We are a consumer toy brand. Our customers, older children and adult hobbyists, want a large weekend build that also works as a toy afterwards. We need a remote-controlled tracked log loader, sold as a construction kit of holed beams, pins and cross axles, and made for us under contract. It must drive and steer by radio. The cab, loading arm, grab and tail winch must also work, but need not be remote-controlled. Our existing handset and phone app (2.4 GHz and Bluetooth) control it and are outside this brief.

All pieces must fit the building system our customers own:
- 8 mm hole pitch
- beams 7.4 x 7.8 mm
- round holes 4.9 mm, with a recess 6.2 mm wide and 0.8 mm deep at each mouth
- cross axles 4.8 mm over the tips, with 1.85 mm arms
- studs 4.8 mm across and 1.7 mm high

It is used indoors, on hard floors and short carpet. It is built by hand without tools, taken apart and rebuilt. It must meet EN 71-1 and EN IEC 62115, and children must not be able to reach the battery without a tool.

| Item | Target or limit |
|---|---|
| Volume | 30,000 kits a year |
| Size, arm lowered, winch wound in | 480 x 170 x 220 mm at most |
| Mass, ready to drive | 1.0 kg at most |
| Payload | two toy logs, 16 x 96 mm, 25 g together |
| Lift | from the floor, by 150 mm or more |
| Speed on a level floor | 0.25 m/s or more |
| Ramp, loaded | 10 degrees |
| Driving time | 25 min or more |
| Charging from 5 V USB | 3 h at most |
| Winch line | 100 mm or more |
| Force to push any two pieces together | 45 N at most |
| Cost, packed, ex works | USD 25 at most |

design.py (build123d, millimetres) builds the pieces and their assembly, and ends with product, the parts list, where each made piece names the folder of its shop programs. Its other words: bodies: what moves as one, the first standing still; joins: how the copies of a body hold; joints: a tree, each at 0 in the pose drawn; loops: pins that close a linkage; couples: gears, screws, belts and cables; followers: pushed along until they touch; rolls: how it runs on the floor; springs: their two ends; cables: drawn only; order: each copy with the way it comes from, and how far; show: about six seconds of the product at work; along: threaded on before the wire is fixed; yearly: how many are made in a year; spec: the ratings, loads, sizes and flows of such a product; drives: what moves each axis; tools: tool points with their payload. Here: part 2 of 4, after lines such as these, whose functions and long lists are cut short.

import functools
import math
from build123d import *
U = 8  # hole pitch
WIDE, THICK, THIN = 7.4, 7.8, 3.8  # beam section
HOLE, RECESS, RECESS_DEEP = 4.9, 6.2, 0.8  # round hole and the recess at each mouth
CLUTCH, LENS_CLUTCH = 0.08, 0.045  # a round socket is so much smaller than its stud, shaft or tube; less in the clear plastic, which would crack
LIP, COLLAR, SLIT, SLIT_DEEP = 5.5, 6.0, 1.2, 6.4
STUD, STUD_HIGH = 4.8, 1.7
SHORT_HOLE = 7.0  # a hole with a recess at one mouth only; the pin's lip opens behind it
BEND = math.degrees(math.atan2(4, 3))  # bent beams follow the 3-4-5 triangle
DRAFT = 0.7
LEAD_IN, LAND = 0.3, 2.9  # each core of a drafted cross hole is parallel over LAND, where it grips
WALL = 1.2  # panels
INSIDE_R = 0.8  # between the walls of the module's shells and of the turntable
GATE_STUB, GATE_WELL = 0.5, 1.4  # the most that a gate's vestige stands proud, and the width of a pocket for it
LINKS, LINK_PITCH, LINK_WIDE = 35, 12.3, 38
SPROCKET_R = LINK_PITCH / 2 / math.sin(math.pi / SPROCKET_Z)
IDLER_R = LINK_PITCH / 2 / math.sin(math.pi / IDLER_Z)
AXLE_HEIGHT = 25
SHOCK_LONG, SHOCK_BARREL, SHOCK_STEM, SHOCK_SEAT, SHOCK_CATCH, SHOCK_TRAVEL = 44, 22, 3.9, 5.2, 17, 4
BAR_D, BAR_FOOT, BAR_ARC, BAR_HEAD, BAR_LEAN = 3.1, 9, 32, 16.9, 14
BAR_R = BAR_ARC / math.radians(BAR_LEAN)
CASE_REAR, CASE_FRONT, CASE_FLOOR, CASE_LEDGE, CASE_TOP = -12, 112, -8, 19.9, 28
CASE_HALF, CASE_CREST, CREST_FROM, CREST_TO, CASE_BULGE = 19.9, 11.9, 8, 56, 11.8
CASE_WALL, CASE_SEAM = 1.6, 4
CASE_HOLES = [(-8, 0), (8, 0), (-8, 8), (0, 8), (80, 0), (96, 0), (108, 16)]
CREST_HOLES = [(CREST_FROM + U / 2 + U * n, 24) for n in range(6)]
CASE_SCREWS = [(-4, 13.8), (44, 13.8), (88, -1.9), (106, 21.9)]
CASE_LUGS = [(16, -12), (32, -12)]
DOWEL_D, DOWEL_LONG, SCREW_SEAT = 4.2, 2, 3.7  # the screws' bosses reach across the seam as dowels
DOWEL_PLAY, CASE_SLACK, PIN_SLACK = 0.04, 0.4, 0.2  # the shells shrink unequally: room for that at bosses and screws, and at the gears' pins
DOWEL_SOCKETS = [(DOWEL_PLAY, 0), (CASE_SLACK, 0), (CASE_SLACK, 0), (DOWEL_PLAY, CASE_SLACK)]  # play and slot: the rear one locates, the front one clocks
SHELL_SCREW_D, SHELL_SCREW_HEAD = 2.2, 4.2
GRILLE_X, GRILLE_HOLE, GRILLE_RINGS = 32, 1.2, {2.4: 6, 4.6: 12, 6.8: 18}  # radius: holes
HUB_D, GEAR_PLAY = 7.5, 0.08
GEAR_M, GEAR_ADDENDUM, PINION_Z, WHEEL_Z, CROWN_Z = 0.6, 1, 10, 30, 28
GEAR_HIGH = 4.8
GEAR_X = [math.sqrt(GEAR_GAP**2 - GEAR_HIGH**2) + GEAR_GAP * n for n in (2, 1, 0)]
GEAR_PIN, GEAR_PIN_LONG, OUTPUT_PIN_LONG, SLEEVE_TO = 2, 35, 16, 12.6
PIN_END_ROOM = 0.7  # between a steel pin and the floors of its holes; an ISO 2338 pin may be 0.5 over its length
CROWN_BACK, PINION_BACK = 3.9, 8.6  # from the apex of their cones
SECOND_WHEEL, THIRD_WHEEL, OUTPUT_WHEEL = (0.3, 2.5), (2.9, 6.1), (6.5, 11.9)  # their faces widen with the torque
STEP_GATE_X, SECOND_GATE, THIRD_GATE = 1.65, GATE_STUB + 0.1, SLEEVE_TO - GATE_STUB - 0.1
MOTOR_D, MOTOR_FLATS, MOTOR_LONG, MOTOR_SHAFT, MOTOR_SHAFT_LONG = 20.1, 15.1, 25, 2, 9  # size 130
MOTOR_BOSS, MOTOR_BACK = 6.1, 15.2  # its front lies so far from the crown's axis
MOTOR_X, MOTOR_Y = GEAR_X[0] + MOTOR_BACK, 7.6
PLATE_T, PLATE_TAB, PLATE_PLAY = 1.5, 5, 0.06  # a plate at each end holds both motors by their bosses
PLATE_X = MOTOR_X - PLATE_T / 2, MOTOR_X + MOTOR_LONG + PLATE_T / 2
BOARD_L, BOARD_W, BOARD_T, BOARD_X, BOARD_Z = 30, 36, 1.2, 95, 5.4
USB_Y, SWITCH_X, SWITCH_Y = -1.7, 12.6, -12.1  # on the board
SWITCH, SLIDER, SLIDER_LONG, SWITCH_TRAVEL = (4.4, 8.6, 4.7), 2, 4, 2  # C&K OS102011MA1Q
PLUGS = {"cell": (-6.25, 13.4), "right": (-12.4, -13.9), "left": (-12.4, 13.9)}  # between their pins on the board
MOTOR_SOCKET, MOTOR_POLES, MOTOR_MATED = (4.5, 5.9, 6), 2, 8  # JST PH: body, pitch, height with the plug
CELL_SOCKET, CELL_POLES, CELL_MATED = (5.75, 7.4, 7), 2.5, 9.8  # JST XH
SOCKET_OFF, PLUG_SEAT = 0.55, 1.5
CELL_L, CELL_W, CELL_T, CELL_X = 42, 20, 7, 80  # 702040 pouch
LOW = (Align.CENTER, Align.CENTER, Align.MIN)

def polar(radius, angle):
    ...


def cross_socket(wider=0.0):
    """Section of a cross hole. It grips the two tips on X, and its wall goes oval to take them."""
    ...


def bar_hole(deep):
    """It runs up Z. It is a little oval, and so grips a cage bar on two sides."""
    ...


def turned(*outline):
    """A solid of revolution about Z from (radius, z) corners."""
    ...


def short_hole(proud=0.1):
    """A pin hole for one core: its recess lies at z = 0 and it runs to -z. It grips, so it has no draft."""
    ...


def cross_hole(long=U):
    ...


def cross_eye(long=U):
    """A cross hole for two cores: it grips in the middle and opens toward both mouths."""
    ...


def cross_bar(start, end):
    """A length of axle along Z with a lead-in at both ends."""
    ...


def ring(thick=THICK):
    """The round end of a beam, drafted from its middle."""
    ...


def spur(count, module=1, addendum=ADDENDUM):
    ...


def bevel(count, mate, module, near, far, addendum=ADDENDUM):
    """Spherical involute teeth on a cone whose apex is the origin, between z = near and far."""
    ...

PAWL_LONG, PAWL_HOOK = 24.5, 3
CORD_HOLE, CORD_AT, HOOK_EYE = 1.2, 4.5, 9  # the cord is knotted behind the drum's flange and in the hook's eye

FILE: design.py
def make_winch_drum():
    half = [(3.7, 2.4), (U, 2.8), (U, THICK / 2), (0, THICK / 2)]
    with BuildPart() as part:
        add(turned(*[(r, -z) for r, z in half[::-1]], *half))
        with Locations((-CORD_AT, 0, 0)):
            Cylinder(CORD_HOLE / 2, U, align=LOW, mode=Mode.SUBTRACT)
        add(cross_hole(), mode=Mode.SUBTRACT)
    return part.part


def make_pawl():
    with BuildPart() as part:
        with BuildSketch():
            Polygon((2, -1), (PAWL_LONG - 3, 0), (PAWL_LONG - 0.9, -PAWL_HOOK), (PAWL_LONG, -PAWL_HOOK), (PAWL_LONG - 0.6, 2), (2, 2), align=None)
        extrude(amount=1.4, both=True)
        add(ring())
        add(cross_eye(), mode=Mode.SUBTRACT)
    return part.part


def make_hook():
    """Its neck starts at the origin, and it points along X."""
    with BuildPart() as part:
        with BuildSketch():
            with Locations((20, 0)):
                Circle(5.2)
                Circle(2.8, mode=Mode.SUBTRACT)
            Polygon((20, 0), (19, 7), (13, 4), align=None, mode=Mode.SUBTRACT)
            with Locations((HOOK_EYE, 0)):
                Circle(3.6)
            Polygon((0, -1.4), (HOOK_EYE, -2), (16, -3.3), (16.6, 0), (HOOK_EYE, 2), (0, 1.4), align=None)
            with Locations((HOOK_EYE, 0)):
                Circle(1.6, mode=Mode.SUBTRACT)
        extrude(amount=1.6, both=True)
        add(turned((0, 0), (2.9, 0), (2.9, 1.6), (1.3, 4), (0, 4)), rotation=(0, 90, 0))
        Cylinder(CORD_HOLE / 2, HOOK_EYE, rotation=(0, 90, 0), align=LOW, mode=Mode.SUBTRACT)
    return part.part


# Cab fittings and lamps
def bar_point(past):
    """The cage bar's centre line, so far past the end of its bow."""
    (x, z), (dx, dz) = polar(BAR_R, BAR_LEAN), polar(past, 90 + BAR_LEAN)
    return x - BAR_R + dx, BAR_FOOT + z + dz


def make_cage_bar():
    """Upright at its foot, and leaning to -X at its head."""
    with BuildPart() as part:
        with BuildLine(Plane.XZ):
            Line((0, 0), (0, BAR_FOOT))
            RadiusArc((0, BAR_FOOT), bar_point(0), -BAR_R)
            Line(bar_point(0), bar_point(BAR_HEAD))
        with BuildSketch():
            Circle(BAR_D / 2)
        sweep()
    return part.part


def make_bar_socket():
    """Two pitches of axle under a socket for a cage bar."""
    foot = 1.5 * U
    with BuildPart() as part:
        add(cross_bar(-U / 2 + 0.1, foot + 1))
        add(turned((0, foot), (2.9, foot), (2.9, foot + 7), (0, foot + 7)))
        with Locations((0, 0, foot + 1.2)):
            add(bar_hole(U), mode=Mode.SUBTRACT)
    return part.part


def make_joystick():
    with BuildPart() as part:
        add(cross_bar(-U / 2 + 0.1, U / 2 + 1))
        add(turned((0, U / 2), (3, U / 2), (3, U / 2 + 1.2), (1.6, U / 2 + 2), (1.6, 10), (0, 10)))
        with Locations((0, 0, 11)):
            Sphere(2.9)
        add(turned((0, 9), (0.75, 9), (0.85, 14), (0, 14)), mode=Mode.SUBTRACT)  # cores the ball out
    return part.part


def make_lamp():
    with BuildPart() as part:
        add(turned((0, 0), (THICK / 2, 0), (THICK / 2 - 0.06, 3.2), (0, 3.2)))
        fillet(part.edges().sort_by(Axis.Z)[-1], 0.6)
        Cylinder((STUD - LENS_CLUTCH) / 2, STUD_HIGH + 0.2, align=LOW, mode=Mode.SUBTRACT)
    return part.part


def make_beacon():
    with BuildPart() as part:
        add(turned((0, 0), (3.5, 0), (3.35, 7), (0, 7)))
        fillet(part.edges().sort_by(Axis.Z)[-1], 2.6)
        add(turned((0, 0), ((STUD - LENS_CLUTCH) / 2, 0), ((STUD - LENS_CLUTCH) / 2, STUD_HIGH + 0.2), (1.6, STUD_HIGH + 0.2), (1.4, 5), (0, 5)), mode=Mode.SUBTRACT)
    return part.part


def make_screen():
    """A framed plate in XY that stands on two lugs; their holes lie on X."""
    with BuildPart() as part:
        with BuildSketch():
            with Locations((0, 11)):
                Rectangle(3 * U, 14)
        extrude(amount=1.6, both=True)
        with BuildSketch(Plane.XY.offset(1.6)):
            with Locations((0, 11.4)):
                Rectangle(3 * U - 4, 9)
        extrude(amount=-1.4, taper=30, mode=Mode.SUBTRACT)
        for s in (-1, 1):
            middle = s * (1.5 * U - 0.1 - SHORT_HOLE / 2)
            with Locations(Location((middle, 0, 0), (0, 90, 0))):
                Cylinder(WIDE / 2, SHORT_HOLE)
            with Locations((middle, 3.4, 0)):
                Box(SHORT_HOLE, 1.6, 3)
            with Locations(Plane((s * (1.5 * U - 0.1), 0, 0), z_dir=(s, 0, 0)).location):
                add(short_hole(), mode=Mode.SUBTRACT)
    return part.part


# Panels: a bowed sheet, cut to an outline in XY. The bow runs through three (y, z) points of the outer face.
def bowed(bow, under=0.0):
    """All that lies below the bow, lowered by under."""
    arc = Edge.make_three_point_arc(*[(0, y, z) for y, z in bow])
    with BuildPart() as body:
        with Locations(arc.arc_center):
            Cylinder(arc.radius - under, 30 * U, rotation=(0, 90, 0))
    return body.part


def sheet(outline, bow, corner=1.5):
    with BuildPart() as part:
        with BuildSketch() as plan:
            Polygon(*outline, align=None)
            fillet(plan.vertices(), corner)
        extrude(Plane.XY.offset(-U) * plan.sketch, amount=3 * U)
        add(bowed(bow), mode=Mode.INTERSECT)
        add(bowed(bow, WALL), mode=Mode.SUBTRACT)
    return part.part


def hanging_boss(bow, at):
    """A pin hole's boss from z = -3.9 up into the sheet."""
    with BuildPart() as boss:
        with Locations((*at, -THICK / 2)):
            Cone(WIDE / 2 - 0.05, WIDE / 2 + 0.2, 2 * U, align=LOW)
        add(bowed(bow, WALL / 2), mode=Mode.INTERSECT)
    return boss.part


def boss_hole():
    return turned((0, -4), (RECESS / 2 + 0.02, -4), (RECESS / 2, -3.1), (HOLE / 2, -3.1), (HOLE / 2, 3.1), (RECESS / 2 - 0.25, 3.1), (RECESS / 2, 2 * U), (0, 2 * U))


COVER_BOW = (-20, 12.4), (-6, 10.6), (4.4, 4.2)
COVER_PLAN = (-81, -17), (-78, -19.6), (11.9, -19.6), (11.9, 4.2), (-3, 4.2), (-75, -7.5)


COVER_NOSE, COVER_HOLES = 11.7, (0, -U)


def cover_nose_cores():
    """Two pin holes in the cover's nose, and the hollow between them and the sheet."""
    hollow = Pos(COVER_NOSE + 0.3, -4.9, 3.8) * Box(SHORT_HOLE - 0.9, 11.2, U, align=(Align.MAX, Align.CENTER, Align.MIN), mode=Mode.PRIVATE)
    return [hollow & bowed(COVER_BOW, WALL + 0.05), *(Plane((COVER_NOSE, y, 0), z_dir=(1, 0, 0)) * short_hole(0.3) for y in COVER_HOLES)]


def make_right_engine_cover():
    """Pinned at the origin; the socket in its nose takes the rail's elbow."""
    with BuildPart() as part:
        with BuildSketch(Plane.XY.offset(-WIDE / 2)):
            with Locations((COVER_NOSE - SHORT_HOLE / 2 + 0.1, sum(COVER_HOLES) / 2)):
                Rectangle(SHORT_HOLE - 0.3, U + WIDE)
        extrude(amount=2 * U, taper=-DRAFT)
        add(bowed(COVER_BOW, WALL / 2), mode=Mode.INTERSECT)
        add(cover_nose_cores(), mode=Mode.SUBTRACT)
        add(sheet(COVER_PLAN, COVER_BOW))
        add(hanging_boss(COVER_BOW, (0, 0)))
        with Locations(Location((U, -2 * U, U), (0, 90, 0))):
            Cylinder(3.45, THICK)
        with Locations((U, -2 * U, U)):
            Box(THICK, 6.9, 3.5, align=LOW)
        with Locations(Location((U, -2 * U, U), (0, 90, 0))):
            add(cross_hole(), mode=Mode.SUBTRACT)
        add(boss_hole(), mode=Mode.SUBTRACT)
    return part.part


def make_left_engine_cover():
    return mirror(make_right_engine_cover(), about=Plane.YZ)


BELLY_BOW = (-19.6, 2), (-6, 4.6), (3.8, 4.2)
BELLY_PLAN = (-60, 0), (-53, -10), (-42, -17), (-30, -19.8), (3.8, -19.8), (3.8, 3.8), (-58, 3.8)
BELLY_HOLES = (0, 0), (0, -2 * U), (-2 * U, -2 * U)


def make_right_belly_panel():
    with BuildPart() as part:
        add(sheet(BELLY_PLAN, BELLY_BOW, 2.5))
        for at in BELLY_HOLES:
            add(hanging_boss(BELLY_BOW, at))
        with Locations(*BELLY_HOLES):
            add(boss_hole(), mode=Mode.SUBTRACT)
    return part.part


def make_left_belly_panel():
    return mirror(make_right_belly_panel(), about=Plane.YZ)


FENDER_BOW = (-20, -2.6), (-9, 2), (3.9, 4.4)
FENDER_PLAN = (-56, -6), (-38, -20), (-1, -20), (64, 1), (64, 3.8), (-56, 3.8)
FENDER_HOLES = 0, -U, -2 * U, -3 * U
FENDER_COLLARS = {(-U, -2 * U): THICK - CLUTCH, (-4 * U, -2 * U): WIDE - 0.2 - CLUTCH}  # place: bore


def make_right_fender():
    """Pinned along Y by its inner bar; two collars at its outer edge grip the hand rail's legs."""
    post = turned((0, -THICK / 2), (5.1, -THICK / 2), (5.25, U), (0, U))
    with BuildPart() as part:
        add(sheet(FENDER_PLAN, FENDER_BOW, 1))
        with BuildSketch(Plane.XY.offset(3.45)):
            with Locations((-1.5 * U, 0.45)):
                Rectangle(3 * U + WIDE, SHORT_HOLE - 0.1)
        extrude(amount=-7.15, taper=DRAFT)
        with Locations(*[Plane((x, THICK / 2, 0), z_dir=(0, 1, 0)).location for x in FENDER_HOLES]):
            add(short_hole(), mode=Mode.SUBTRACT)
        with BuildSketch(Plane.XY.offset(U)):
            with Locations(*[(x, THICK / 2 - SHORT_HOLE - 0.35) for x in FENDER_HOLES]):
                Rectangle(5.6, 1)
        extrude(amount=-2 * U, taper=-DRAFT, mode=Mode.SUBTRACT)  # room for the pins' lips
        for at, bore in FENDER_COLLARS.items():
            add(Pos(*at) * post & bowed(FENDER_BOW))
            with Locations(at):
                add(turned((0, -U), (bore / 2 + 0.16, -U), (bore / 2, -2), (bore / 2, U), (0, U)), mode=Mode.SUBTRACT)
    return part.part


def make_left_fender():
    return mirror(make_right_fender(), about=Plane.YZ)


DOOR_BOW = (0, 5), (8, 4), (14, 0.6)
DOOR_PLAN = (-18, 0), (10, 0), (18.5, 8), (18.5, 10), (-11, 14), (-18, 9)


def make_left_door():
    """It swings about X."""
    with BuildPart() as part:
        add(sheet(DOOR_PLAN, DOOR_BOW, 0.8))
        Cylinder(WIDE / 2, SHORT_HOLE, rotation=(0, 90, 0))
        Box(SHORT_HOLE, WIDE / 2, 4.2, align=(Align.CENTER, Align.MIN, Align.MIN))
        with Locations(Plane((-SHORT_HOLE / 2, 0, 0), z_dir=(-1, 0, 0)).location):
            add(short_hole(), mode=Mode.SUBTRACT)
    return part.part


def make_right_door():
    return mirror(make_left_door(), about=Plane.YZ)


SEAT_BOW = (-7.7, 3), (0, 4.2), (7.7, 3)
SEAT_PLAN = (0, -3.8), (30, -3.8), (36, -7.7), (51, -7.7), (58, 0), (51, 7.7), (36, 7.7), (30, 3.8), (0, 3.8)


def make_seat_panel():
    with BuildPart() as part:
        add(sheet(SEAT_PLAN, SEAT_BOW))
        add(hanging_boss(SEAT_BOW, (0, 0)))
        add(boss_hole(), mode=Mode.SUBTRACT)
    return part.part


# Power module. Each shell is drawn from the seam outward; side is -1 for the right one and 1 for the left.
def case_outline(inset):
    with BuildSketch() as outline:
        Polygon((CASE_REAR + inset, CASE_FLOOR + inset), (CASE_FRONT - inset, CASE_FLOOR + inset), (CASE_FRONT - inset, CASE_TOP - inset), (CREST_TO + inset, CASE_TOP - inset),
                (CREST_TO + inset, CASE_LEDGE - inset), (CASE_REAR + inset, CASE_LEDGE - inset), align=None)
    return outline.sketch


def disc(radius):
    with BuildSketch() as outline:
        Circle(radius)
    return outline.sketch


def crest_outline(inset):
    with BuildSketch() as outline:
        Polygon((CREST_FROM + inset, CASE_LEDGE - 4), (CREST_TO + 4, CASE_LEDGE - 4), (CREST_TO + 4, CASE_TOP - inset), (CREST_FROM + inset, CASE_TOP - inset), align=None)
    return outline.sketch


def across(sketch, start, end, radius=0):
    """A side outline drawn from y = start to end, narrowing on the way. A radius rounds all edges but those at the start."""
    with BuildPart() as body:
        extrude(sketch, amount=abs(end - start), dir=(0, 0, 1), taper=0.55)
        if radius:
            fillet(body.edges() - body.faces().sort_by(Axis.Z)[0].edges(), radius)
        if end > start:
            mirror(about=Plane.XY, mode=Mode.REPLACE)
    return Plane.XZ.offset(-start) * body.part


def case_room(side, inset=CASE_WALL, radius=0):
    """What lies so far inside the shell's skin, with corners of that radius."""
    with BuildPart() as room:
        add(across(case_outline(inset), CASE_SEAM, side * (CASE_HALF - inset), radius))
        add(across(disc(CASE_BULGE - inset), CASE_SEAM, side * (CASE_HALF - inset), radius))
        add(across(crest_outline(inset), CASE_SEAM, side * (CASE_CREST - inset), radius))
    return room.part


def facing(side, x, y, z):
    """A place whose Z points out of that side."""
    return Plane((x, side * y, z), x_dir=(1, 0, 0), z_dir=(0, side, 0)).location


def case_holes(side):
    """What the cavity's cores form: pin holes and the seats of the screws."""
    tools = [facing(side, x, CASE_HALF, z) * short_hole() for x, z in CASE_HOLES + CASE_LUGS] + [facing(side, x, CASE_CREST, z) * short_hole() for x, z in CREST_HOLES]
    if side > 0:
        shank, head = (SHELL_SCREW_D + CASE_SLACK) / 2, (SHELL_SCREW_HEAD + CASE_SLACK) / 2
        tools += [facing(side, x, CASE_SEAM, z) * turned((0, DOWEL_LONG + 0.1), (shank, DOWEL_LONG + 0.1), (shank, SCREW_SEAT), (head, SCREW_SEAT), (head + 0.14, 17), (0, 17)) for x, z in CASE_SCREWS]
    return tools


def case_reliefs(side):
    """What the core forms beyond the room: space for the lips of the pins that lie beside a wall, and the output's bearing, which tapers as the hub does."""
    seam, r, inner, bore = side * CASE_SEAM, LIP / 2 + 0.05, CASE_HALF - SHORT_HOLE, (HUB_D + GEAR_PLAY) / 2
    rows = ([CASE_HOLES[n] for n in (0, 2, 6)] + CASE_LUGS, inner), (CREST_HOLES, CASE_CREST - SHORT_HOLE)
    bearing = turned((0, inner), (bore + LEAD_IN, inner), (bore, inner + LEAD_IN), (bore - 0.07, CASE_HALF), (0, CASE_HALF))
    return [facing(side, 0, 0, 0) * bearing, *(facing(side, x, 0, z) * turned((0, seam), (r + (end - seam) / 100, seam), (r, end), (0, end)) for holes, end in rows for x, z in holes)]


def case_windows():
    """For the lamp and the grip of a charging plug (micro-USB B), and for the switch's slider. They open toward the seam, so that the board slides in."""
    top, deep = BOARD_Z + BOARD_T, 2 * CASE_WALL + 1
    low, high = SWITCH_Y - (SLIDER + SWITCH_TRAVEL) / 2 - 0.5, USB_Y
    return [Pos(CASE_FRONT, USB_Y, top + 1.3) * Box(deep, 2 * (CASE_SEAM - USB_Y) + 0.2, 8, mode=Mode.PRIVATE), Pos(CASE_FRONT, (low + high) / 2, top + SWITCH[2] / 2) * Box(deep, high - low, SLIDER + 0.8, mode=Mode.PRIVATE)]


def case_grille(side):
    """Rings of sound holes. The innermost go through; the others, which lie over the crest's pin holes, are blind."""
    holes = [(0, 0, True)] + [(*polar(r, 360 * n / count), r == min(GRILLE_RINGS)) for r, count in GRILLE_RINGS.items() for n in range(count)]
    return [Pos(GRILLE_X + x, y, CASE_TOP) * Cylinder(GRILLE_HOLE / 2, 2 * CASE_WALL + 1 if through else 1, mode=Mode.PRIVATE) for x, y, through in holes if (y - CASE_SEAM) * side > GRILLE_HOLE * 0.8]


def slot_in(side, x, z, wide, high, mouth):
    """A pocket from y = mouth to the side wall, with a lead-in."""
    with BuildPart() as tool:
        for y, more in ((mouth - 0.1, 2 * LEAD_IN + 0.3), (mouth + LEAD_IN + 0.05, 0), (CASE_HALF - CASE_WALL, 0)):
            with BuildSketch(Plane.XY.offset(y)):
                Rectangle(wide + more, high + more)
        loft(ruled=True)
    return facing(side, x, 0, z) * tool.part


def seat_in(slot, *rows):
    """A blind hole along Z through rows (radius, z); slot: how much longer than wide it is along X."""
    if not slot:
        return turned((0, rows[0][1]), *rows, (0, rows[-1][1]))
    with BuildPart() as tool:
        for r, z in rows:
            with BuildSketch(Plane.XY.offset(z)):
                SlotCenterToCenter(slot, 2 * r)
        loft(ruled=True)
    return tool.part


def case_shell(side):
    wall, seam, inner = side * (CASE_HALF - CASE_WALL + 0.1), side * CASE_SEAM, CASE_HALF - SHORT_HOLE
    reach, can = CASE_HALF - CASE_WALL + 0.1, MOTOR_Y + MOTOR_FLATS / 2
    with BuildPart() as part:
        add(case_room(side, 0))
        with BuildSketch() as lugs:
            with Locations(*CASE_LUGS):
                Circle(4.1)
                Rectangle(8.2, 5, align=(Align.CENTER, Align.MIN))
        add(across(lugs.sketch, CASE_SEAM, side * CASE_HALF))
        add(case_room(side, CASE_WALL, INSIDE_R), mode=Mode.SUBTRACT)
        with BuildSketch() as pads:
            with Locations(*CASE_HOLES[4:]):
                Circle(3.9)
            Polygon((CASE_REAR + 1, -3.9), (12, -3.9), (12, 3.9), (3.9, 3.9), (3.9, 11.9), (CASE_REAR + 1, 11.9), align=None)
            with Locations(CASE_SCREWS[-1]):
                Rectangle(5.4, U, rotation=20, align=(Align.CENTER, Align.MAX))
                Circle(2.7)
        add(across(pads.sketch, wall, side * inner))
        add(across(disc(5.2), wall, side * inner))
        with BuildSketch() as bar:
            Polygon((CREST_FROM + 0.6, 20.4), (CREST_TO, 20.4), (CREST_TO, CASE_TOP - 0.6), (CREST_FROM + 0.6, CASE_TOP - 0.6), align=None)
        add(across(bar.sketch, side * (CASE_CREST - 0.5), side * (CASE_CREST - SHORT_HOLE)))
        face, (mouth, seat) = SLEEVE_TO + 0.05, [GEAR_PIN / 2 + more for more in ((0.05, 0.01) if side > 0 else (-0.01, -0.01))]
        for x in GEAR_X:  # the gears' pins are pressed into the right shell, and led into short slots in the left one
            with Locations(facing(side, x, 0, GEAR_HIGH)):
                add(turned((0, face), (2.3, face), (2.45, reach), (0, reach)))
                add(seat_in(PIN_SLACK * (side > 0), (mouth + 0.5, face), (mouth, face + 0.8), (seat, GEAR_PIN_LONG / 2 + PIN_END_ROOM * (side > 0))), mode=Mode.SUBTRACT)
        with BuildSketch() as ribs:  # they guide the motors in, and leave the cell room to swell
            for low, high in ((CASE_FLOOR + 0.8, GEAR_HIGH - MOTOR_D / 2 - 0.1), (GEAR_HIGH + MOTOR_D / 2 + 0.1, CASE_LEDGE - CASE_WALL - 0.8)):
                with Locations((MOTOR_X + 12, (low + high) / 2)):
                    Rectangle(1.45, high - low)
        add(across(ribs.sketch, wall, CASE_SEAM))
        with BuildSketch() as pad:
            with Locations((MOTOR_X + 12, GEAR_HIGH)):
                Rectangle(1.3, MOTOR_D + 1)
        add(across(pad.sketch, wall, side * (can + 0.15)))
        with BuildSketch() as pockets_for_plates:
            with Locations(*[(x, GEAR_HIGH) for x in PLATE_X]):
                Rectangle(PLATE_T + 2.4, PLATE_TAB + 2.4)
        add(across(pockets_for_plates.sketch, wall, side * (can + 0.2)))
        level, back = BOARD_Z + BOARD_T / 2, BOARD_X - BOARD_L / 2
        with BuildSketch() as guide:  # the board's slot
            with Locations((back - 1.6, level)):
                Rectangle(CASE_FRONT - 0.8 - back + 1.6, BOARD_T + 2.6, align=(Align.MIN, Align.CENTER))
        add(across(guide.sketch, wall, side * (BOARD_W / 2 - 0.8)))
        if side < 0:  # a rail keeps the board upright while the other shell goes on
            with BuildSketch() as rail:
                with Locations((back - 0.4, level)):
                    Rectangle(2.2, BOARD_T + 2.5)
                with Locations((back - 0.05, level)):
                    Rectangle(2, BOARD_T + 0.1, align=(Align.MIN, Align.CENTER), mode=Mode.SUBTRACT)
            add(across(rail.sketch, wall, CASE_SEAM))
        add(slot_in(side, BOARD_X + 0.17, level, BOARD_L + 0.44, BOARD_T + 0.15, BOARD_W / 2 - 0.8), mode=Mode.SUBTRACT)
        add([slot_in(side, x, GEAR_HIGH, PLATE_T + PLATE_PLAY, PLATE_TAB + PLATE_PLAY, can + 0.2) for x in PLATE_X], mode=Mode.SUBTRACT)
        dowel = DOWEL_D / 2
        for (x, z), (play, slot) in zip(CASE_SCREWS, DOWEL_SOCKETS):
            with Locations(facing(side, x, 0, z)):
                if side > 0:
                    r = dowel + play / 2
                    add(turned((0, seam), (3.2, seam), (3.36, reach), (0, reach)))
                    add(seat_in(slot, (r + LEAD_IN, seam), (r + 0.02, seam + LEAD_IN), (r, seam + DOWEL_LONG + 0.1)), mode=Mode.SUBTRACT)
                else:
                    end = seam - DOWEL_LONG
                    add(turned((0, end), (dowel - 0.4, end), (dowel, end + 0.6), (dowel, seam), (2.3, seam), (2.54, reach), (0, reach)))
                    add(turned((0, end), (0.9, end), (0.82, end + 8.5), (0, end + 8.5)), mode=Mode.SUBTRACT)
        add(case_reliefs(side), mode=Mode.SUBTRACT)
        add(case_holes(side), mode=Mode.SUBTRACT)
        studs = [(x, j * U, CASE_LEDGE) for x in (-U, 0) for j in range(-2, 3)] + [(x, j * U, CASE_TOP) for x, _ in CREST_HOLES[:2] for j in (-1, 0, 1)]
        studs += [(CREST_HOLES[4][0] + U * n, j * U, CASE_TOP) for n in range(8) for j in (-1, 0, 1)]
        with Locations(*[(x, y, z) for x, y, z in studs if (y - CASE_SEAM) * side > 0]):
            add(turned((0, -0.4), (STUD / 2 + 0.02, -0.4), (STUD / 2 - 0.02, STUD_HIGH), (0, STUD_HIGH)))
        with Locations(facing(side, 88, CASE_HALF, 10.5)):
            Box(32, 7, 1.1, mode=Mode.SUBTRACT)  # finger recess; shallow, to clear the board
        add(case_grille(side), mode=Mode.SUBTRACT)
        if side < 0:
            add(case_windows(), mode=Mode.SUBTRACT)
    return part.part


def make_right_module_shell():
    return case_shell(-1)


def make_left_module_shell():
    return case_shell(1)


def make_motor_plate():
    """It is pressed on the bosses of both motors, and its tabs lie in pockets of the shells."""
    bore = (MOTOR_BOSS - CLUTCH / 2) / 2
    with BuildPart() as part:
        with BuildSketch() as plan:
            Rectangle(2 * (CASE_HALF - CASE_WALL) - PLATE_PLAY, PLATE_TAB)
            chamfer(plan.vertices(), 0.5)
            with GridLocations(2 * MOTOR_Y, 0, 2, 1):
                Circle(bore + 1.6)
        extrude(amount=PLATE_T / 2, both=True)
        half = [(bore, PLATE_T / 2 - LEAD_IN), (bore + LEAD_IN, PLATE_T / 2), (0, PLATE_T / 2)]
        with GridLocations(2 * MOTOR_Y, 0, 2, 1):
            add(turned(*[(r, -z) for r, z in half[::-1]], *half), mode=Mode.SUBTRACT)
    return part.part


# The module's gears lie along Z, measured from the module's middle; both sides use the same ones
def make_motor_pinion():
    """Its cone's apex is the origin. It is pressed on the shaft's knurl until the shaft meets the floor of its bore."""
    floor, back, r = MOTOR_BACK - MOTOR_SHAFT_LONG, 12.5, (MOTOR_SHAFT - CLUTCH) / 2
    with BuildPart() as part:
        add(bevel(PINION_Z, CROWN_Z, GEAR_M, 6.6, PINION_BACK, GEAR_ADDENDUM))
        add(turned((0, floor - 0.9), (1.4, floor - 0.9), (1.65, 6.7), (2.15, PINION_BACK), (2.05, back), (0, back)))
        add(turned((0, floor), (r, floor), (r, back - LEAD_IN), (r + LEAD_IN, back), (0, back)), mode=Mode.SUBTRACT)
    return part.part


def gear_sleeve():
    return turned((0, 0.05), (2, 0.05), (2.05, THIRD_WHEEL[0]), (1.93, SLEEVE_TO), (0, SLEEVE_TO))


def gear_bore():
    r = (GEAR_PIN + GEAR_PLAY) / 2
    return turned((0, 0), (r + LEAD_IN, 0), (r, 0.5), (r, SLEEVE_TO - 0.5), (r + LEAD_IN, SLEEVE_TO), (0, SLEEVE_TO))


def module_teeth(count, start, end):
    return extrude(Plane.XY.offset(start) * spur(count, GEAR_M, GEAR_ADDENDUM), amount=end - start, mode=Mode.PRIVATE)


def make_crown_gear():
    hub = SECOND_WHEEL[1] + 0.3
    with BuildPart() as part:
        with Locations((0, 0, MOTOR_Y)):
            add(bevel(CROWN_Z, PINION_Z, GEAR_M, 2.3, CROWN_BACK, GEAR_ADDENDUM))
            add(turned((0, CROWN_BACK), (8.6, CROWN_BACK), (8.6, SLEEVE_TO - MOTOR_Y), (0, SLEEVE_TO - MOTOR_Y)))
        add(module_teeth(PINION_Z, SECOND_WHEEL[0] - 0.1, hub))
        add(turned((0, hub), (3.6, hub), (3.75, MOTOR_Y + 2.6), (0, MOTOR_Y + 2.6)))
        add(gear_sleeve())
        add(gear_bore(), mode=Mode.SUBTRACT)
    return part.part


def step_gear(wheel, next_wheel, gate):
    """Both ends of its hub run against a face, so its gate lies in a notch, whose floor is at that z."""
    with BuildPart() as part:
        add(module_teeth(WHEEL_Z, *wheel))
        add(module_teeth(PINION_Z, wheel[1], next_wheel[1] + 0.1))
        add(gear_sleeve())
        add(gear_bore(), mode=Mode.SUBTRACT)
        with BuildSketch(Plane.XY.offset(gate)):
            Rectangle(STEP_GATE_X + GATE_WELL / 2, GATE_WELL, align=(Align.MIN, Align.CENTER))
        extrude(amount=math.copysign(1, gate - SLEEVE_TO / 2), mode=Mode.SUBTRACT)
    return part.part


def make_second_gear():
    return step_gear(SECOND_WHEEL, THIRD_WHEEL, SECOND_GATE)


def make_third_gear():
    return step_gear(THIRD_WHEEL, OUTPUT_WHEEL, THIRD_GATE)


def make_output_gear():
    """Its hub turns in the shell and takes a cross axle; its inner end turns on a steel pin that it shares with its twin."""
    (low, high), shoulder, rim = OUTPUT_WHEEL, CASE_HALF - SHORT_HOLE - 0.05, 6.8
    bore, floor, nose = (GEAR_PIN + GEAR_PLAY) / 2, (OUTPUT_PIN_LONG + PIN_END_ROOM) / 2, HUB_D / 2 - 0.07
    web = low + 1.8, high - 1.8
    with BuildPart() as part:
        add(module_teeth(WHEEL_Z, low, high))
        add([turned((0, low), (rim, low), (rim - 0.1, web[0]), (0, web[0])), turned((0, web[1]), (rim - 0.1, web[1]), (rim, high), (0, high))], mode=Mode.SUBTRACT)
        add(turned((0, 0.05), (2.05, 0.05), (2.2, web[0]), (4.5, web[0] + 1), (4.5, shoulder), (HUB_D / 2, shoulder), (nose, CASE_HALF - 0.4), (nose - 0.4, CASE_HALF), (0, CASE_HALF)))
        add(turned((0, 0), (bore + LEAD_IN, 0), (bore, 0.5), (bore, floor), (0, floor)), mode=Mode.SUBTRACT)
        seat = (10, -0.12), (1.5 * U, 0), (1.5 * U + LAND, 0), (CASE_HALF + 0.1, 0.16)
        loft([Plane.XY.offset(z) * cross_socket(wider) for z, wider in seat], ruled=True, mode=Mode.SUBTRACT)
    return part.part


def make_board():
    with BuildPart() as part:
        Box(BOARD_L, BOARD_W, BOARD_T, align=LOW)
    return part.part


# Bought
def make_motor():
    """Its front lies on z = 0 and its flats face Y."""
    high = (Align.CENTER, Align.CENTER, Align.MAX)
    with BuildPart() as part:
        with BuildSketch():
            Circle(MOTOR_D / 2)
            Rectangle(MOTOR_D + 1, MOTOR_FLATS, mode=Mode.INTERSECT)
        extrude(amount=-MOTOR_LONG)
        fillet(part.faces().sort_by(Axis.Z)[-1].edges(), 0.9)
        Cylinder(MOTOR_BOSS / 2, 1.6, align=LOW)
        Cylinder(MOTOR_SHAFT / 2 + 0.02, 5.2, mode=Mode.SUBTRACT)
        with Locations((0, 0, -MOTOR_LONG)):
            Cylinder(MOTOR_BOSS / 2, 1.5, align=high)
        with Locations((-6.6, 0, -MOTOR_LONG), (6.6, 0, -MOTOR_LONG)):
            Box(0.4, 2, 3, align=high)  # terminals
    return part.part


def make_motor_shaft():
    with BuildPart() as part:
        with Locations((0, 0, -2.5)):
            Cylinder(MOTOR_SHAFT / 2, MOTOR_SHAFT_LONG + 2.5, align=LOW)
    return part.part


def make_gear_pin():
    with BuildPart() as part:
        Cylinder(GEAR_PIN / 2, GEAR_PIN_LONG, align=LOW)
    return part.part


def make_output_pin():
    with BuildPart() as part:
        Cylinder(GEAR_PIN / 2, OUTPUT_PIN_LONG, align=LOW)
    return part.part


def make_shell_screw():
    shank, head = SHELL_SCREW_D / 2, SHELL_SCREW_HEAD / 2
    with BuildPart() as part:
        add(turned((0, -9.5), (0.2, -9.5), (shank, -7.74), (shank, 0), (head, 0), (head, 1.06), (1.4, 1.83), (0, 1.83)))
        with Locations((0, 0, 1.83)):
            Box(2.2, 0.5, 2, mode=Mode.SUBTRACT)
            Box(0.5, 2.2, 2, mode=Mode.SUBTRACT)
    return part.part


def make_cell():
    with BuildPart() as part:
        Box(CELL_L, CELL_W, CELL_T)
        fillet(part.edges().filter_by(Axis.X), 1.5)
    return part.part


def plug(body, mated):
    """A keyed two-pole housing for a socket of that size."""
    long, wide, grip = body[0] - 1.2, body[1] - 1.2, body[2] - PLUG_SEAT + 0.2
    with BuildPart() as part:
        Box(long, wide, grip, align=LOW)
        with Locations((-long / 2, 0, 0)):
            Box(0.7, 1.2, grip, align=LOW)
        with Locations((0, 0, grip)):
            Box(body[0], body[1] - 0.1, mated - PLUG_SEAT - grip, align=LOW)
    return part.part


def socket(body, mated):
    """Two poles, top entry."""
    with BuildPart() as part:
        Box(*body, align=LOW)
        with Locations((0, 0, PLUG_SEAT)):
            add(plug(body, mated), mode=Mode.SUBTRACT)
    return part.part


def make_motor_socket():
    return socket(MOTOR_SOCKET, MOTOR_MATED)


def make_motor_plug():
    return plug(MOTOR_SOCKET, MOTOR_MATED)


def make_cell_socket():
    return socket(CELL_SOCKET, CELL_MATED)


def make_cell_plug():
    return plug(CELL_SOCKET, CELL_MATED)


def make_switch():
    """Its slider points along X and moves along Y."""
    with BuildPart() as part:
        Box(*SWITCH, align=LOW)
        with Locations((SWITCH[0] / 2, 0, SWITCH[2] / 2)):
            Box(SWITCH[0] + 0.1, SLIDER + SWITCH_TRAVEL, SLIDER + 0.1, mode=Mode.SUBTRACT)
    return part.part


def make_switch_slider():
    with BuildPart() as part:
        with Locations((0, 0, SWITCH[2] / 2)):
            Box(SWITCH[0] / 2 + SLIDER_LONG, SLIDER, SLIDER, align=(Align.MIN, Align.CENTER, Align.CENTER))
    return part.part

# The model. Places are counted in hole pitches (forward, outward, up); an angle turns from forward toward up.
BODY_AHEAD = U / 2  # the module's crest holes lie between its studs
CAB_TURN, BOOM_ANGLE, FORK_ANGLE, CLAW_ANGLE = -30, 29, -17, 55
BOOM_PIVOT, ACTUATOR_PIVOT = (6, 0, 12), (6, 0, 8)
BOOM_LONG, LEVER_LONG, CHORD_LONG, RAM_HOLE, TILE_HOLE = 14, 9, 6, 6, 6
CRANK_HOLE, CRANK_LONG, TILT_LINK_LONG = 5, 2, 10
CAB_KNOB, CAB_IDLER, CAB_PINION, BOOM_KNOB, KNOB_LEVEL = -9, -7, -5, -12, 17.5
WINCH, PAWL_PIVOT, WINCH_TURN, PAWL_ANGLE = (-15, 0, 12), (-18, 0, 14), 14, -9.8
SPROCKET_AT, TRACK_AT, TRACK_LEVEL, ROLLER_STATIONS = 9, 6.5, 3, (-6, -2, 2, 6)
ARM_PIVOT, ARM_LONG, ARM_SHOCK, SHOCK_PIVOT = (4, 0, 3), 8, 4, (-4, 0, 3)
TRACK_START = 11  # from the rear axle to the first hinge of the lower run
SIDES = {"right": -1, "left": 1}

WAYS = {"+x": (1, 0, 0), "-x": (-1, 0, 0), "+y": (0, 1, 0), "-y": (0, -1, 0), "+z": (0, 0, 1), "-z": (0, 0, -1)}
COPIES, BODIES, JOINTS = {}, {"frame": []}, []


class Site:
    """A grid on which pieces are placed, the body that they belong to, and the side (-1 right, 1 left) that counts as outward."""

    def __init__(self, frame, body="frame", side=1):
        self.frame, self.body, self.side = frame, body, side

    def mirrored(self, side):
        return Site(self.frame, self.body, side)

    def local(self, at):
        return Vector(at[0], at[1] * self.side, at[2])

    def way(self, way):
        if isinstance(way, (int, float)):
            x, z = polar(1, way)
            return Vector(x, 0, z)
        return self.local(WAYS.get(way, way))

    def turned(self, at, angle=0):
        return Site(self.frame * Location(self.local(at) * U, (0, -angle, 0)), self.body, self.side)

    def point(self, at):
        return [round(v, 4) for v in (self.frame * Location(self.local(at) * U)).position]

    def heading(self, way):
        return [round(v, 6) for v in (self.frame * Location(self.way(way))).position - self.frame.position]

    def joint(self, name, at=(0, 0, 0), axis=None, kind="hinge"):
        """A new body that moves on this one; without an axis, a positive turn is from forward toward up."""
        JOINTS.append({"name": name, "type": kind, "on": self.body, "moves": name, "at": self.point(at), "axis": self.heading(axis) if axis else self.mirrored(1).heading("-y")})
        BODIES[name] = []
        return Site(self.frame, name, self.side)

    def put(self, name, at, x="+x", y=None, z=None, turn=0):
        """x, and y or z: where the piece's own axes point. With neither, its holes run across the model."""
        x = self.way(x)
        z = x.cross(self.way(y)) if y else self.way(z) if z else Vector(0, -1, 0)
        places = COPIES.setdefault(name, [])
        places.append(self.frame * Plane(self.local(at) * U, x, z).location * Rotation(0, 0, turn))
        BODIES[self.body].append(f"{name}-{len(places)}")
        return BODIES[self.body][-1]

    def pin(self, name, at, way="+y", *threaded, x=None, turn=0):
        """A pin or axle from its first hole along way, with the (piece, pitches from that hole) that it carries."""
        x = ("+z" if way in ("+x", "-x") else "+x") if x is None else x
        step = WAYS[way]
        first = self.put(name, at, x, z=way, turn=turn)
        return [first, *(self.put(piece, [a + n * s for a, s in zip(at, step)], x, z=way, turn=turn) for piece, n in threaded)]

    def lamp(self, name, at, way):
        self.pin("Half pin grey", at, way, (name, 0.5))


def reach(start, long, angle):
    x, z = polar(long, angle)
    return start[0] + x, start[1], start[2] + z


def bearing(a, b):
    return math.degrees(math.atan2(b[2] - a[2], b[0] - a[0]))


def corner(a, b, opposite):
    """The angle between the sides a and b of a triangle."""
    return math.degrees(math.acos((a * a + b * b - opposite * opposite) / (2 * a * b)))


def meshed(turn, teeth, other, toward):
    """How a gear of `other` teeth must be turned to mesh with one that is turned by `turn` and sees it at the angle `toward`."""
    return toward + 180 + (0.5 - (turn - toward) * teeth / 360) * 360 / other


def bevel_meshed(turn, teeth, other):
    """Where a tooth points on a pinion along +x, whose wheel lies outward of it and is turned by `turn`."""
    return (0, *polar(1, (turn * teeth / 360 + 0.5) * 360 / other))


GROUND = Site(Location((0, 0, AXLE_HEIGHT - TRACK_LEVEL * U)))
BODY = GROUND.turned((BODY_AHEAD / U, 0, 0))
MODULE = GROUND.turned((-SPROCKET_AT, 0, TRACK_LEVEL))
ARM_ANGLE = 180 - corner(ARM_SHOCK * U, math.dist(ARM_PIVOT, SHOCK_PIVOT) * U, SHOCK_LONG)
NAMED = {}


def in_mm(*at):
    return [v / U for v in at]


def track_hinges(sag_r):
    """Hinge points, one pitch apart, along a path whose upper runs hang in arcs of that radius; one more than there are links."""
    rear, front = complex(-SPROCKET_AT * U, TRACK_LEVEL * U), complex(SPROCKET_AT * U, TRACK_LEVEL * U)
    idler = complex(*reach(ARM_PIVOT, ARM_LONG, ARM_ANGLE)[::2]) * U

    def angle(v):
        return math.degrees(math.atan2(v.imag, v.real))

    def sag_centre(a, ra, b, rb):
        return a + complex(*polar(sag_r + ra, angle(b - a) - corner(sag_r + ra, abs(b - a), sag_r + rb)))

    ahead, behind = sag_centre(front, SPROCKET_R, idler, IDLER_R), sag_centre(idler, IDLER_R, rear, SPROCKET_R)
    arcs = [(front, SPROCKET_R, -90, angle(ahead - front)), (ahead, sag_r, angle(front - ahead), angle(idler - ahead)), (idler, IDLER_R, angle(ahead - idler), angle(behind - idler)),
            (behind, sag_r, angle(idler - behind), angle(rear - behind)), (rear, SPROCKET_R, angle(behind - rear), 270)]

    def spot(s):
        if s < abs(front - rear):
            return rear + complex(s, -SPROCKET_R)
        s -= abs(front - rear)
        for centre, r, start, end in arcs:
            if s < (long := r * math.radians(abs(end - start))):
                return centre + complex(*polar(r, start + (end - start) * s / long))
            s -= long
        return rear + complex(s, -SPROCKET_R)

    s, hinges = TRACK_START, [spot(TRACK_START)]
    for _ in range(LINKS):
        s += LINK_PITCH
        for _ in range(8):
            s += LINK_PITCH - abs(spot(s) - hinges[-1])
        hinges.append(spot(s))
    return hinges


@functools.cache
def track_loop():
    """The hinges at the sag at which the links just close. The track is meant to hang slack, with the shock absorber right out; its arm gives when something gets under the track."""
    slack, taut = 60, 2000
    for _ in range(40):
        hinges = track_hinges(sag_r := (slack + taut) / 2)
        slack, taut = (sag_r, taut) if hinges[-1].real < hinges[0].real else (slack, sag_r)
    return [(p.real / U, TRACK_AT, p.imag / U) for p in hinges[:-1]]


def notch(centre, toward):
    """The angle of the hinge that lies deepest in a sprocket's wrap."""
    return bearing(centre, min(track_loop(), key=lambda p: math.dist(p[::2], reach(centre, 2, toward)[::2])))


def build_module():
    MODULE.put("Right module shell black", (0, 0, 0), z="+z")
    MODULE.put("Left module shell black", (0, 0, 0), z="+z")
    for x, z in CASE_SCREWS:
        MODULE.pin("Shell screw", in_mm(x, CASE_SEAM + SCREW_SEAT, z))
    for x in GEAR_X:
        MODULE.pin("Gear pin", in_mm(x, -GEAR_PIN_LONG / 2, GEAR_HIGH))
    for x in PLATE_X:
        MODULE.put("Motor plate black", in_mm(x, 0, GEAR_HIGH), "+y", z="+x")
    MODULE.put("Board", in_mm(BOARD_X, 0, BOARD_Z), z="+z")
    MODULE.put("Cell", in_mm(CELL_X, 0, CASE_TOP - CASE_WALL - 0.2 - CELL_T / 2), z="+z")
    for name, (x, y) in PLUGS.items():
        kind = "Motor" if name in SIDES else "Cell"
        NAMED[f"{name} plug"] = MODULE.pin(f"{kind} socket", in_mm(BOARD_X + x + SOCKET_OFF, y, BOARD_Z + BOARD_T), "+z", (f"{kind} plug", PLUG_SEAT / U))
    switch = MODULE.turned(in_mm(BOARD_X + SWITCH_X, SWITCH_Y, BOARD_Z + BOARD_T))
    slider = switch.joint("power switch", in_mm(SWITCH[0] / 2, 0, SWITCH[2] / 2), "+y", "slide")
    NAMED["switch"] = [slider.put("Switch slider", in_mm(0, -SWITCH_TRAVEL / 2, 0), z="+z"), switch.put("Switch", (0, 0, 0), z="+z")]
    for name, s in SIDES.items():
        side, turn = MODULE.mirrored(s), notch((-SPROCKET_AT, 0, TRACK_LEVEL), 180)
        drive = side.joint(f"{name} track", (0, TRACK_AT, 0), (0, s, 0))
        NAMED[f"{name} track"] = drive.put("Output gear red", (0, 0, 0), turn, z="+y")
        if s < 0:
            drive.pin("Output pin", in_mm(0, -OUTPUT_PIN_LONG / 2, 0))
        NAMED[f"{name} sprocket"] = drive.pin("Stop axle 8 grey", (0, 9, 0), "-y", ("Bush red", 1), ("Sprocket black", 2.5), ("Bush red", 4), ("Bush grey", 6), x=turn)[2]
        last = (0, 0, 0)
        for stage, piece, x in zip(("third", "second", "crown"), ("Third gear white", "Second gear white", "Crown gear white"), GEAR_X[::-1]):
            at = in_mm(x, 0, GEAR_HIGH)
            turn, last = meshed(turn, WHEEL_Z, PINION_Z, bearing(last, at)), at
            NAMED[f"{name} {stage} gear"] = side.joint(f"{name} {stage} gear", (at[0], 1, at[2]), (0, s, 0)).put(piece, at, turn, z="+y")
        front = in_mm(MOTOR_X, MOTOR_Y, GEAR_HIGH)
        NAMED[f"{name} can"] = side.put("Motor", front, "+z", z="-x")
        rotor = side.joint(f"{name} motor", front, "+x")
        NAMED[f"{name} rotor"] = rotor.put("Motor shaft", front, "+z", z="-x")
        NAMED[f"{name} motor"] = rotor.put("Motor pinion white", (last[0], front[1], last[2]), bevel_meshed(turn, CROWN_Z, PINION_Z), z="+x")


def build_track(name, s):
    t, k = GROUND.mirrored(s), TRACK_LEVEL
    t.put("Beam 15 black", (-8, 3, k))  # the sill ties both halves of the track frame to the module
    for i in (-8, 3):
        t.pin("Long pin blue", (i, 2, k))
    for i, j in ((1, 2), (-3, 3), (-7, 3)):
        t.pin("Pin black", (i, j, k))
    for j in (4, 9):
        t.put("Beam 9 black", (-SPROCKET_AT, j, k))
        t.put("Beam 9 black", (1, j, k))
    for i in (-5, 5):
        t.pin("Pin red", (i, 9, k), "-y", ("Joiner black", 1.5))
        t.pin("Pin black", (i, 6, k))
        t.put("Joiner black", (i, 5.5, k), z="+y")
        t.pin("Long pin blue", (i, 5, k), "-y")
    for n, i in enumerate(ROLLER_STATIONS, 1):
        t.pin("Axle 7 grey", (i, 3, k))
        t.pin("Axle 4 grey", (i, 5, k - 1), "+y", ("Spacer black", 1.5))
        for row, j, way in (("outer", 9, "+y"), ("inner", 4, "-y")):
            t.put("Roller crank black", (i, j - 0.75 * WAYS[way][1], k), "-z", z=way)
            t.joint(f"{name} {row} roller {n}", (i, j, k - 2)).put("Roller grey", (i, j, k - 2))
    for i in ROLLER_STATIONS[::2]:
        for j in (5.5, 7.5):
            t.put("Tie beam 5 grey", (i + 2, j, k - 1))
        for n in (1, 3):
            t.pin("Long pin black", (i + n, 5.5, k - 1), "+y", ("Spacer black", 1))
    for i in (-1, 1):  # keyed to these two axles, the cranks can't swing
        t.pin("Axle 6 black", (i, 4, k))
        t.put("Crank 2 black", (1.5 * i, 5.5, k))
        t.put("Lever 2 black", (i, 7, k - 1), "+z")
        t.pin("Long pin blue", (i, 8, k - 1), "-y")
    t.put("Beam 3 black", (-1, 6, k - 1))
    t.put("Centre block grey", (-1, 8, k - 1))
    t.pin("Axle 2 red", (0, 8, k - 1), "+z")
    t.put("Lever 2 grey", (0, 9, k), "-y", z="+z")
    t.pin("Long pin blue", (-SPROCKET_AT, 2, k + 1), "+y", ("Spacer black", 1))
    t.put("End connector black", (-SPROCKET_AT, 4, k + 1))
    t.pin("Long axle pin blue", (-6, 4, k + 1), "-x", ("Spacer black", 0), ("Spacer yellow", 1))
    front = (SPROCKET_AT, TRACK_AT, k)
    wheel = t.joint(f"{name} front sprocket", front, (0, s, 0))
    wheel.pin("Axle 6 grey", (SPROCKET_AT, 4, k), "+y", ("Bush red", 1), ("Sprocket black", 2.5), ("Bush red", 4), x=notch(front, 0))
    # the tension arm and its shock absorber
    t.pin("Smooth pin black", (ARM_PIVOT[0], 9, k), "-y")
    t.pin("Smooth pin black", (ARM_PIVOT[0], 4, k))
    arm = t.joint(f"{name} arm", (ARM_PIVOT[0], TRACK_AT, k)).turned(ARM_PIVOT, ARM_ANGLE)
    for j, way in ((5, "+y"), (8, "-y")):
        arm.put("Beam 9 black", (0, j, 0))
        arm.pin("Pin black", (2, j, 0), way)
    arm.put("Joiner black", (2, TRACK_AT, 0))
    arm.pin("Smooth pin tan", (ARM_SHOCK, 8, 0), "-y")
    arm.pin("Pin black", (ARM_SHOCK, 5, 0), "+y", ("Spacer grey", 1))
    turn = notch(reach(ARM_PIVOT, ARM_LONG, ARM_ANGLE), 90) - ARM_ANGLE
    arm.joint(f"{name} idler", (ARM_LONG, TRACK_AT, 0), (0, s, 0)).pin("Axle 4 grey", (ARM_LONG, 5, 0), "+y", ("Idler black", 1.5), x=turn)
    head = (ARM_SHOCK, 7, 0)
    barrel = arm.joint(f"{name} shock", head).turned(head, bearing(reach(ARM_PIVOT, ARM_SHOCK, ARM_ANGLE), SHOCK_PIVOT) - ARM_ANGLE)
    rod = barrel.joint(f"{name} shock travel", in_mm(SHOCK_BARREL, 0, 0), "+x", "slide").turned(in_mm(SHOCK_LONG, 0, 0), 180)
    rod.pin("Stop axle 7 grey", (0, 2, 0), "-y", ("Bush black", 1), ("Bush black", 4))
    NAMED[f"{name} shock"] = rod, rod.put("Shock rod grey", (0, 0, 0)), barrel.put("Shock barrel grey", (0, 0, 0)), rod.pin("Shock spring", in_mm(SHOCK_SEAT, 0, 0), "+x")[0]
    hinges = track_loop()
    NAMED[f"{name} links"] = [t.mirrored(1).put("Track link black", (p[0], p[1] * s, p[2]), bearing(p, q), y="+y") for p, q in zip(hinges, hinges[1:] + hinges[:1])]


def build_chassis():
    for i in (1, -7, -15):
        BODY.put("Frame grey", (i, 0, 8), z="+z")
    for i in (BOOM_KNOB, CAB_KNOB, CAB_IDLER, CAB_PINION):
        BODY.put("Beam 5 slate", (i, -2, 10), "+y", z="+z")
    BODY.put("Turntable base black", (0, 0, 11), z="+z")
    BODY.pin("Axle 7 yellow", (6, -3, 12), "+y", ("Bush red", 3))
    BODY.pin("Axle 7 grey", (6, -3, 8), "+y", ("Bush red", 3))
    for name, s in SIDES.items():
        b = BODY.mirrored(s)
        b.pin("Long pin blue", (-4, 1, 8), "+x", ("Spacer grey", 1))
        b.put("Beam 9 slate", (-17, 2, 9), z="+z")
        b.put("Beam 13 slate", (-8, 2, 9), z="+z")
        for i, k in ((-17, 8), (-13, 8), (-1, 8), (3, 8), (BOOM_KNOB, 9)):
            b.pin("Pin black", (i, 2, k), "+z")
        for i in (CAB_KNOB, CAB_PINION):
            b.pin("Long pin blue", (i, 2, 8), "+z")
        b.put("Beam 13 slate", (-7, 3, 10))
        b.put("Cross block 2 slate", (-3, 2, 10), "-x")
        b.pin("Axle pin blue", (-4, 2, 9), "+z")
        for i, k in ((-3, 10), (-1, 10), (0, 10), (1, 10), (4, 8), (2, 8), (-4, 8), (-6, 8), (-8, 8), (-10, 8), (4, 5)):
            b.pin("Pin black", (i, 2, k))
        # the nose
        b.put("L beam 3x5 yellow", (6, 3, 8), "+z", "-x")
        b.put("T beam yellow", (6, 4, 10), "-x")
        for k in (9, 11):
            b.pin("Pin black", (6, 3, k))
        b.pin("Long pin blue", (4, 4, 10), "-y", ("Spacer slate", 2))
        b.put("Crank 2 red", (5.5, 2, 8))
        b.pin("Axle 2 yellow", (5, 2, 8))
        # the posts that stand on the module
        b.put("Cross block 2x2 grey", (2, 3, 8))
        b.pin("Axle 5 grey", (1, 3, 7), "+x", ("Bush yellow", 0), ("Bush red", 4))
        b.put("Cross block 3 grey", (4, 3, 5), "+z")
        b.put("Beam 5 black", (-8, 2, 6))
        b.put("T beam black", (-6, 3, 6), "+z")
        b.put("Beam 3 black", (-4, 3, 6), "+z")
        b.pin("Pin black", (-8, 1, 6))
        for i in range(-7, -3):
            b.pin("Long pin black", (i, 1, 6))
        b.put(f"{name.title()} belly panel slate", (-8, 3, 10), (-s, 0, 0), "+z")
        b.pin("Axle pin blue", (-8, 3, 10), "-y", ("Bush grey", 1))


def build_engine_house():
    for i in (BOOM_KNOB, CAB_KNOB):
        BODY.put("Beam 9 yellow", (i, -4, 12), "+y", z="+z")
    for i in (BOOM_KNOB, CAB_KNOB, -7):
        BODY.put("Line connector grey", (i, 0, 16), "+y", z="+z")
    BODY.put("Beam 3 yellow", (-21, -1, 8), "+y", z="+x")  # its middle hole leads the cord
    for name, s in SIDES.items():
        b = BODY.mirrored(s)
        b.put("Beam 9 yellow", (-15, 4, 11), z="+z")
        b.put("Beam 11 yellow", (-17, 4, 13), z="+z")
        for i in (BOOM_KNOB, CAB_KNOB):
            b.pin("Long pin blue", (i, 1, 10), "+z", ("Spacer grey", 1))
            b.pin("Long pin blue", (i, 4, 11), "+z")
        for i in (-14, -13):
            b.pin("Long pin blue", (i, 4, 11), "+z", ("Spacer yellow", 1))
        b.pin("Stop axle 7 grey", (CAB_IDLER, 2, 9), "+z", ("Sleeve yellow", 3.5), ("Sleeve yellow", 5.5))
        b.put("Cross block 2 slate", (CAB_IDLER, 3, 11), "-y", z="+x")
        b.pin("Axle pin blue", (CAB_IDLER, 3, 11), "+x")
        b.put("Line connector grey", (-5, 3, 11))
        b.put("Beam 9 yellow", (-15, 2, 16))
        for i in (BOOM_KNOB, CAB_KNOB, -7):
            b.pin("Axle pin blue", (i, 2, 16), "-y")
        b.put("Double bent beam black", (-18, 3, 14))
        b.pin("Pin red", (-16, 3, 16), "-y", ("Spacer slate", 1))
        b.pin("Long pin blue", (-15, 3, 16), "-y", ("Spacer slate", 2))
        b.put("L beam 3x5 black", (-18, 2, 12), "+x", "-z")
        for i, k in ((-14, 16), (-18, 12), (-18, 11), (-18, 10), (-16, 8)):
            b.pin("Pin black", (i, 2, k))
        # cover and the rail that runs from it down to the side beam
        b.put(f"{name.title()} engine cover yellow", (-8, 3, 16), (-s, 0, 0), "+z")
        b.pin("Pin red", (-8, 2, 16))
        b.pin("Axle 2 red", (-7, 4, 14), "+x")
        b.put("Elbow yellow", (-5, 4, 14), "-x", "-z")
        b.pin("Axle 3 grey", (-5, 4, 11), "+z", ("Bush black", 1))
        b.put("End connector black", (-5, 4, 10), "+z")
        b.pin("Pin black", (-5, 3, 10))
        # fender and hand rail
        b.put(f"{name.title()} fender yellow", (-7, 5, 12), (-s, 0, 0), z="+z")
        for i in (-7, -10):
            b.put("Cross block 2 yellow", (i, 4, 12), "-x")
            b.pin("Axle 3 grey", (i - 1, 4, 11), "+z")
            b.pin("Pin black", (i, 4, 12))
            b.pin("Axle pin blue", (i - 1, 7, 11), "+z")
        b.put("Beam 4 black", (-11, 7, 11), z="+z")
        NAMED[f"{name} rail"] = b.put("Elbow yellow", (-8, 7, 13), "-x", "-z"), b.put("Keyed connector yellow", (-11, 7, 13), "-z", z="+x")
        b.pin("Axle 4 yellow", (-9, 7, 13), "-x", ("Bush yellow", 1), ("Half bush yellow", 2.75), ("Lamp clear", 3.26))
        # tail lamps and their guard
        b.put("Cross block 3 yellow", (-15, 3, 8), "-x")
        b.pin("Pin blue", (-15, 2, 8))
        b.pin("Axle 5 yellow", (-17, 3, 8), "+z", ("Bush yellow", 1), ("Bush yellow", 2), ("Bush yellow", 4))
        b.put("Beam 5 yellow", (-17, 3, 11), "+y", z="+z")
        b.pin("Long pin blue", (-17, 4, 11), "+z", ("Spacer yellow", 1))
        b.pin("Axle pin red", (-17, 7, 11), "-z")
        b.put("Elbow yellow", (-17, 7, 9), "+z", "-y")
        b.pin("Axle 2 red", (-17, 5, 9))
        b.put("End connector black", (-17, 4, 9), "+y", z="+x")
        b.pin("Pin black", (-17, 4, 9), "-x")
        b.put("L beam 2x3 black", (-18, 4, 10), "+y", "-z")
        for j, colour in zip((4, 5, 6), ("clear", "red", "amber")):
            b.lamp(f"Lamp {colour}", (-18, j, 10), "-x")
        b.pin("Pin black", (-18, 1, 8), "-x", ("Joiner slate", 1.5))
        b.pin("Long pin blue", (-20, 1, 8), "-x", ("Spacer slate", 2))
    BODY.pin("Pin black", (-18, 2, 8))
    BODY.pin("Long pin red", (-18, -2, 8), "-y")
    lever = BODY.turned((-18, -4, 8), 270 - BEND)
    lever.put("End connector black", (0, 0, 0))
    lever.pin("Axle 2 black", (1, 0, 0), "+x", ("Bush red", 1))
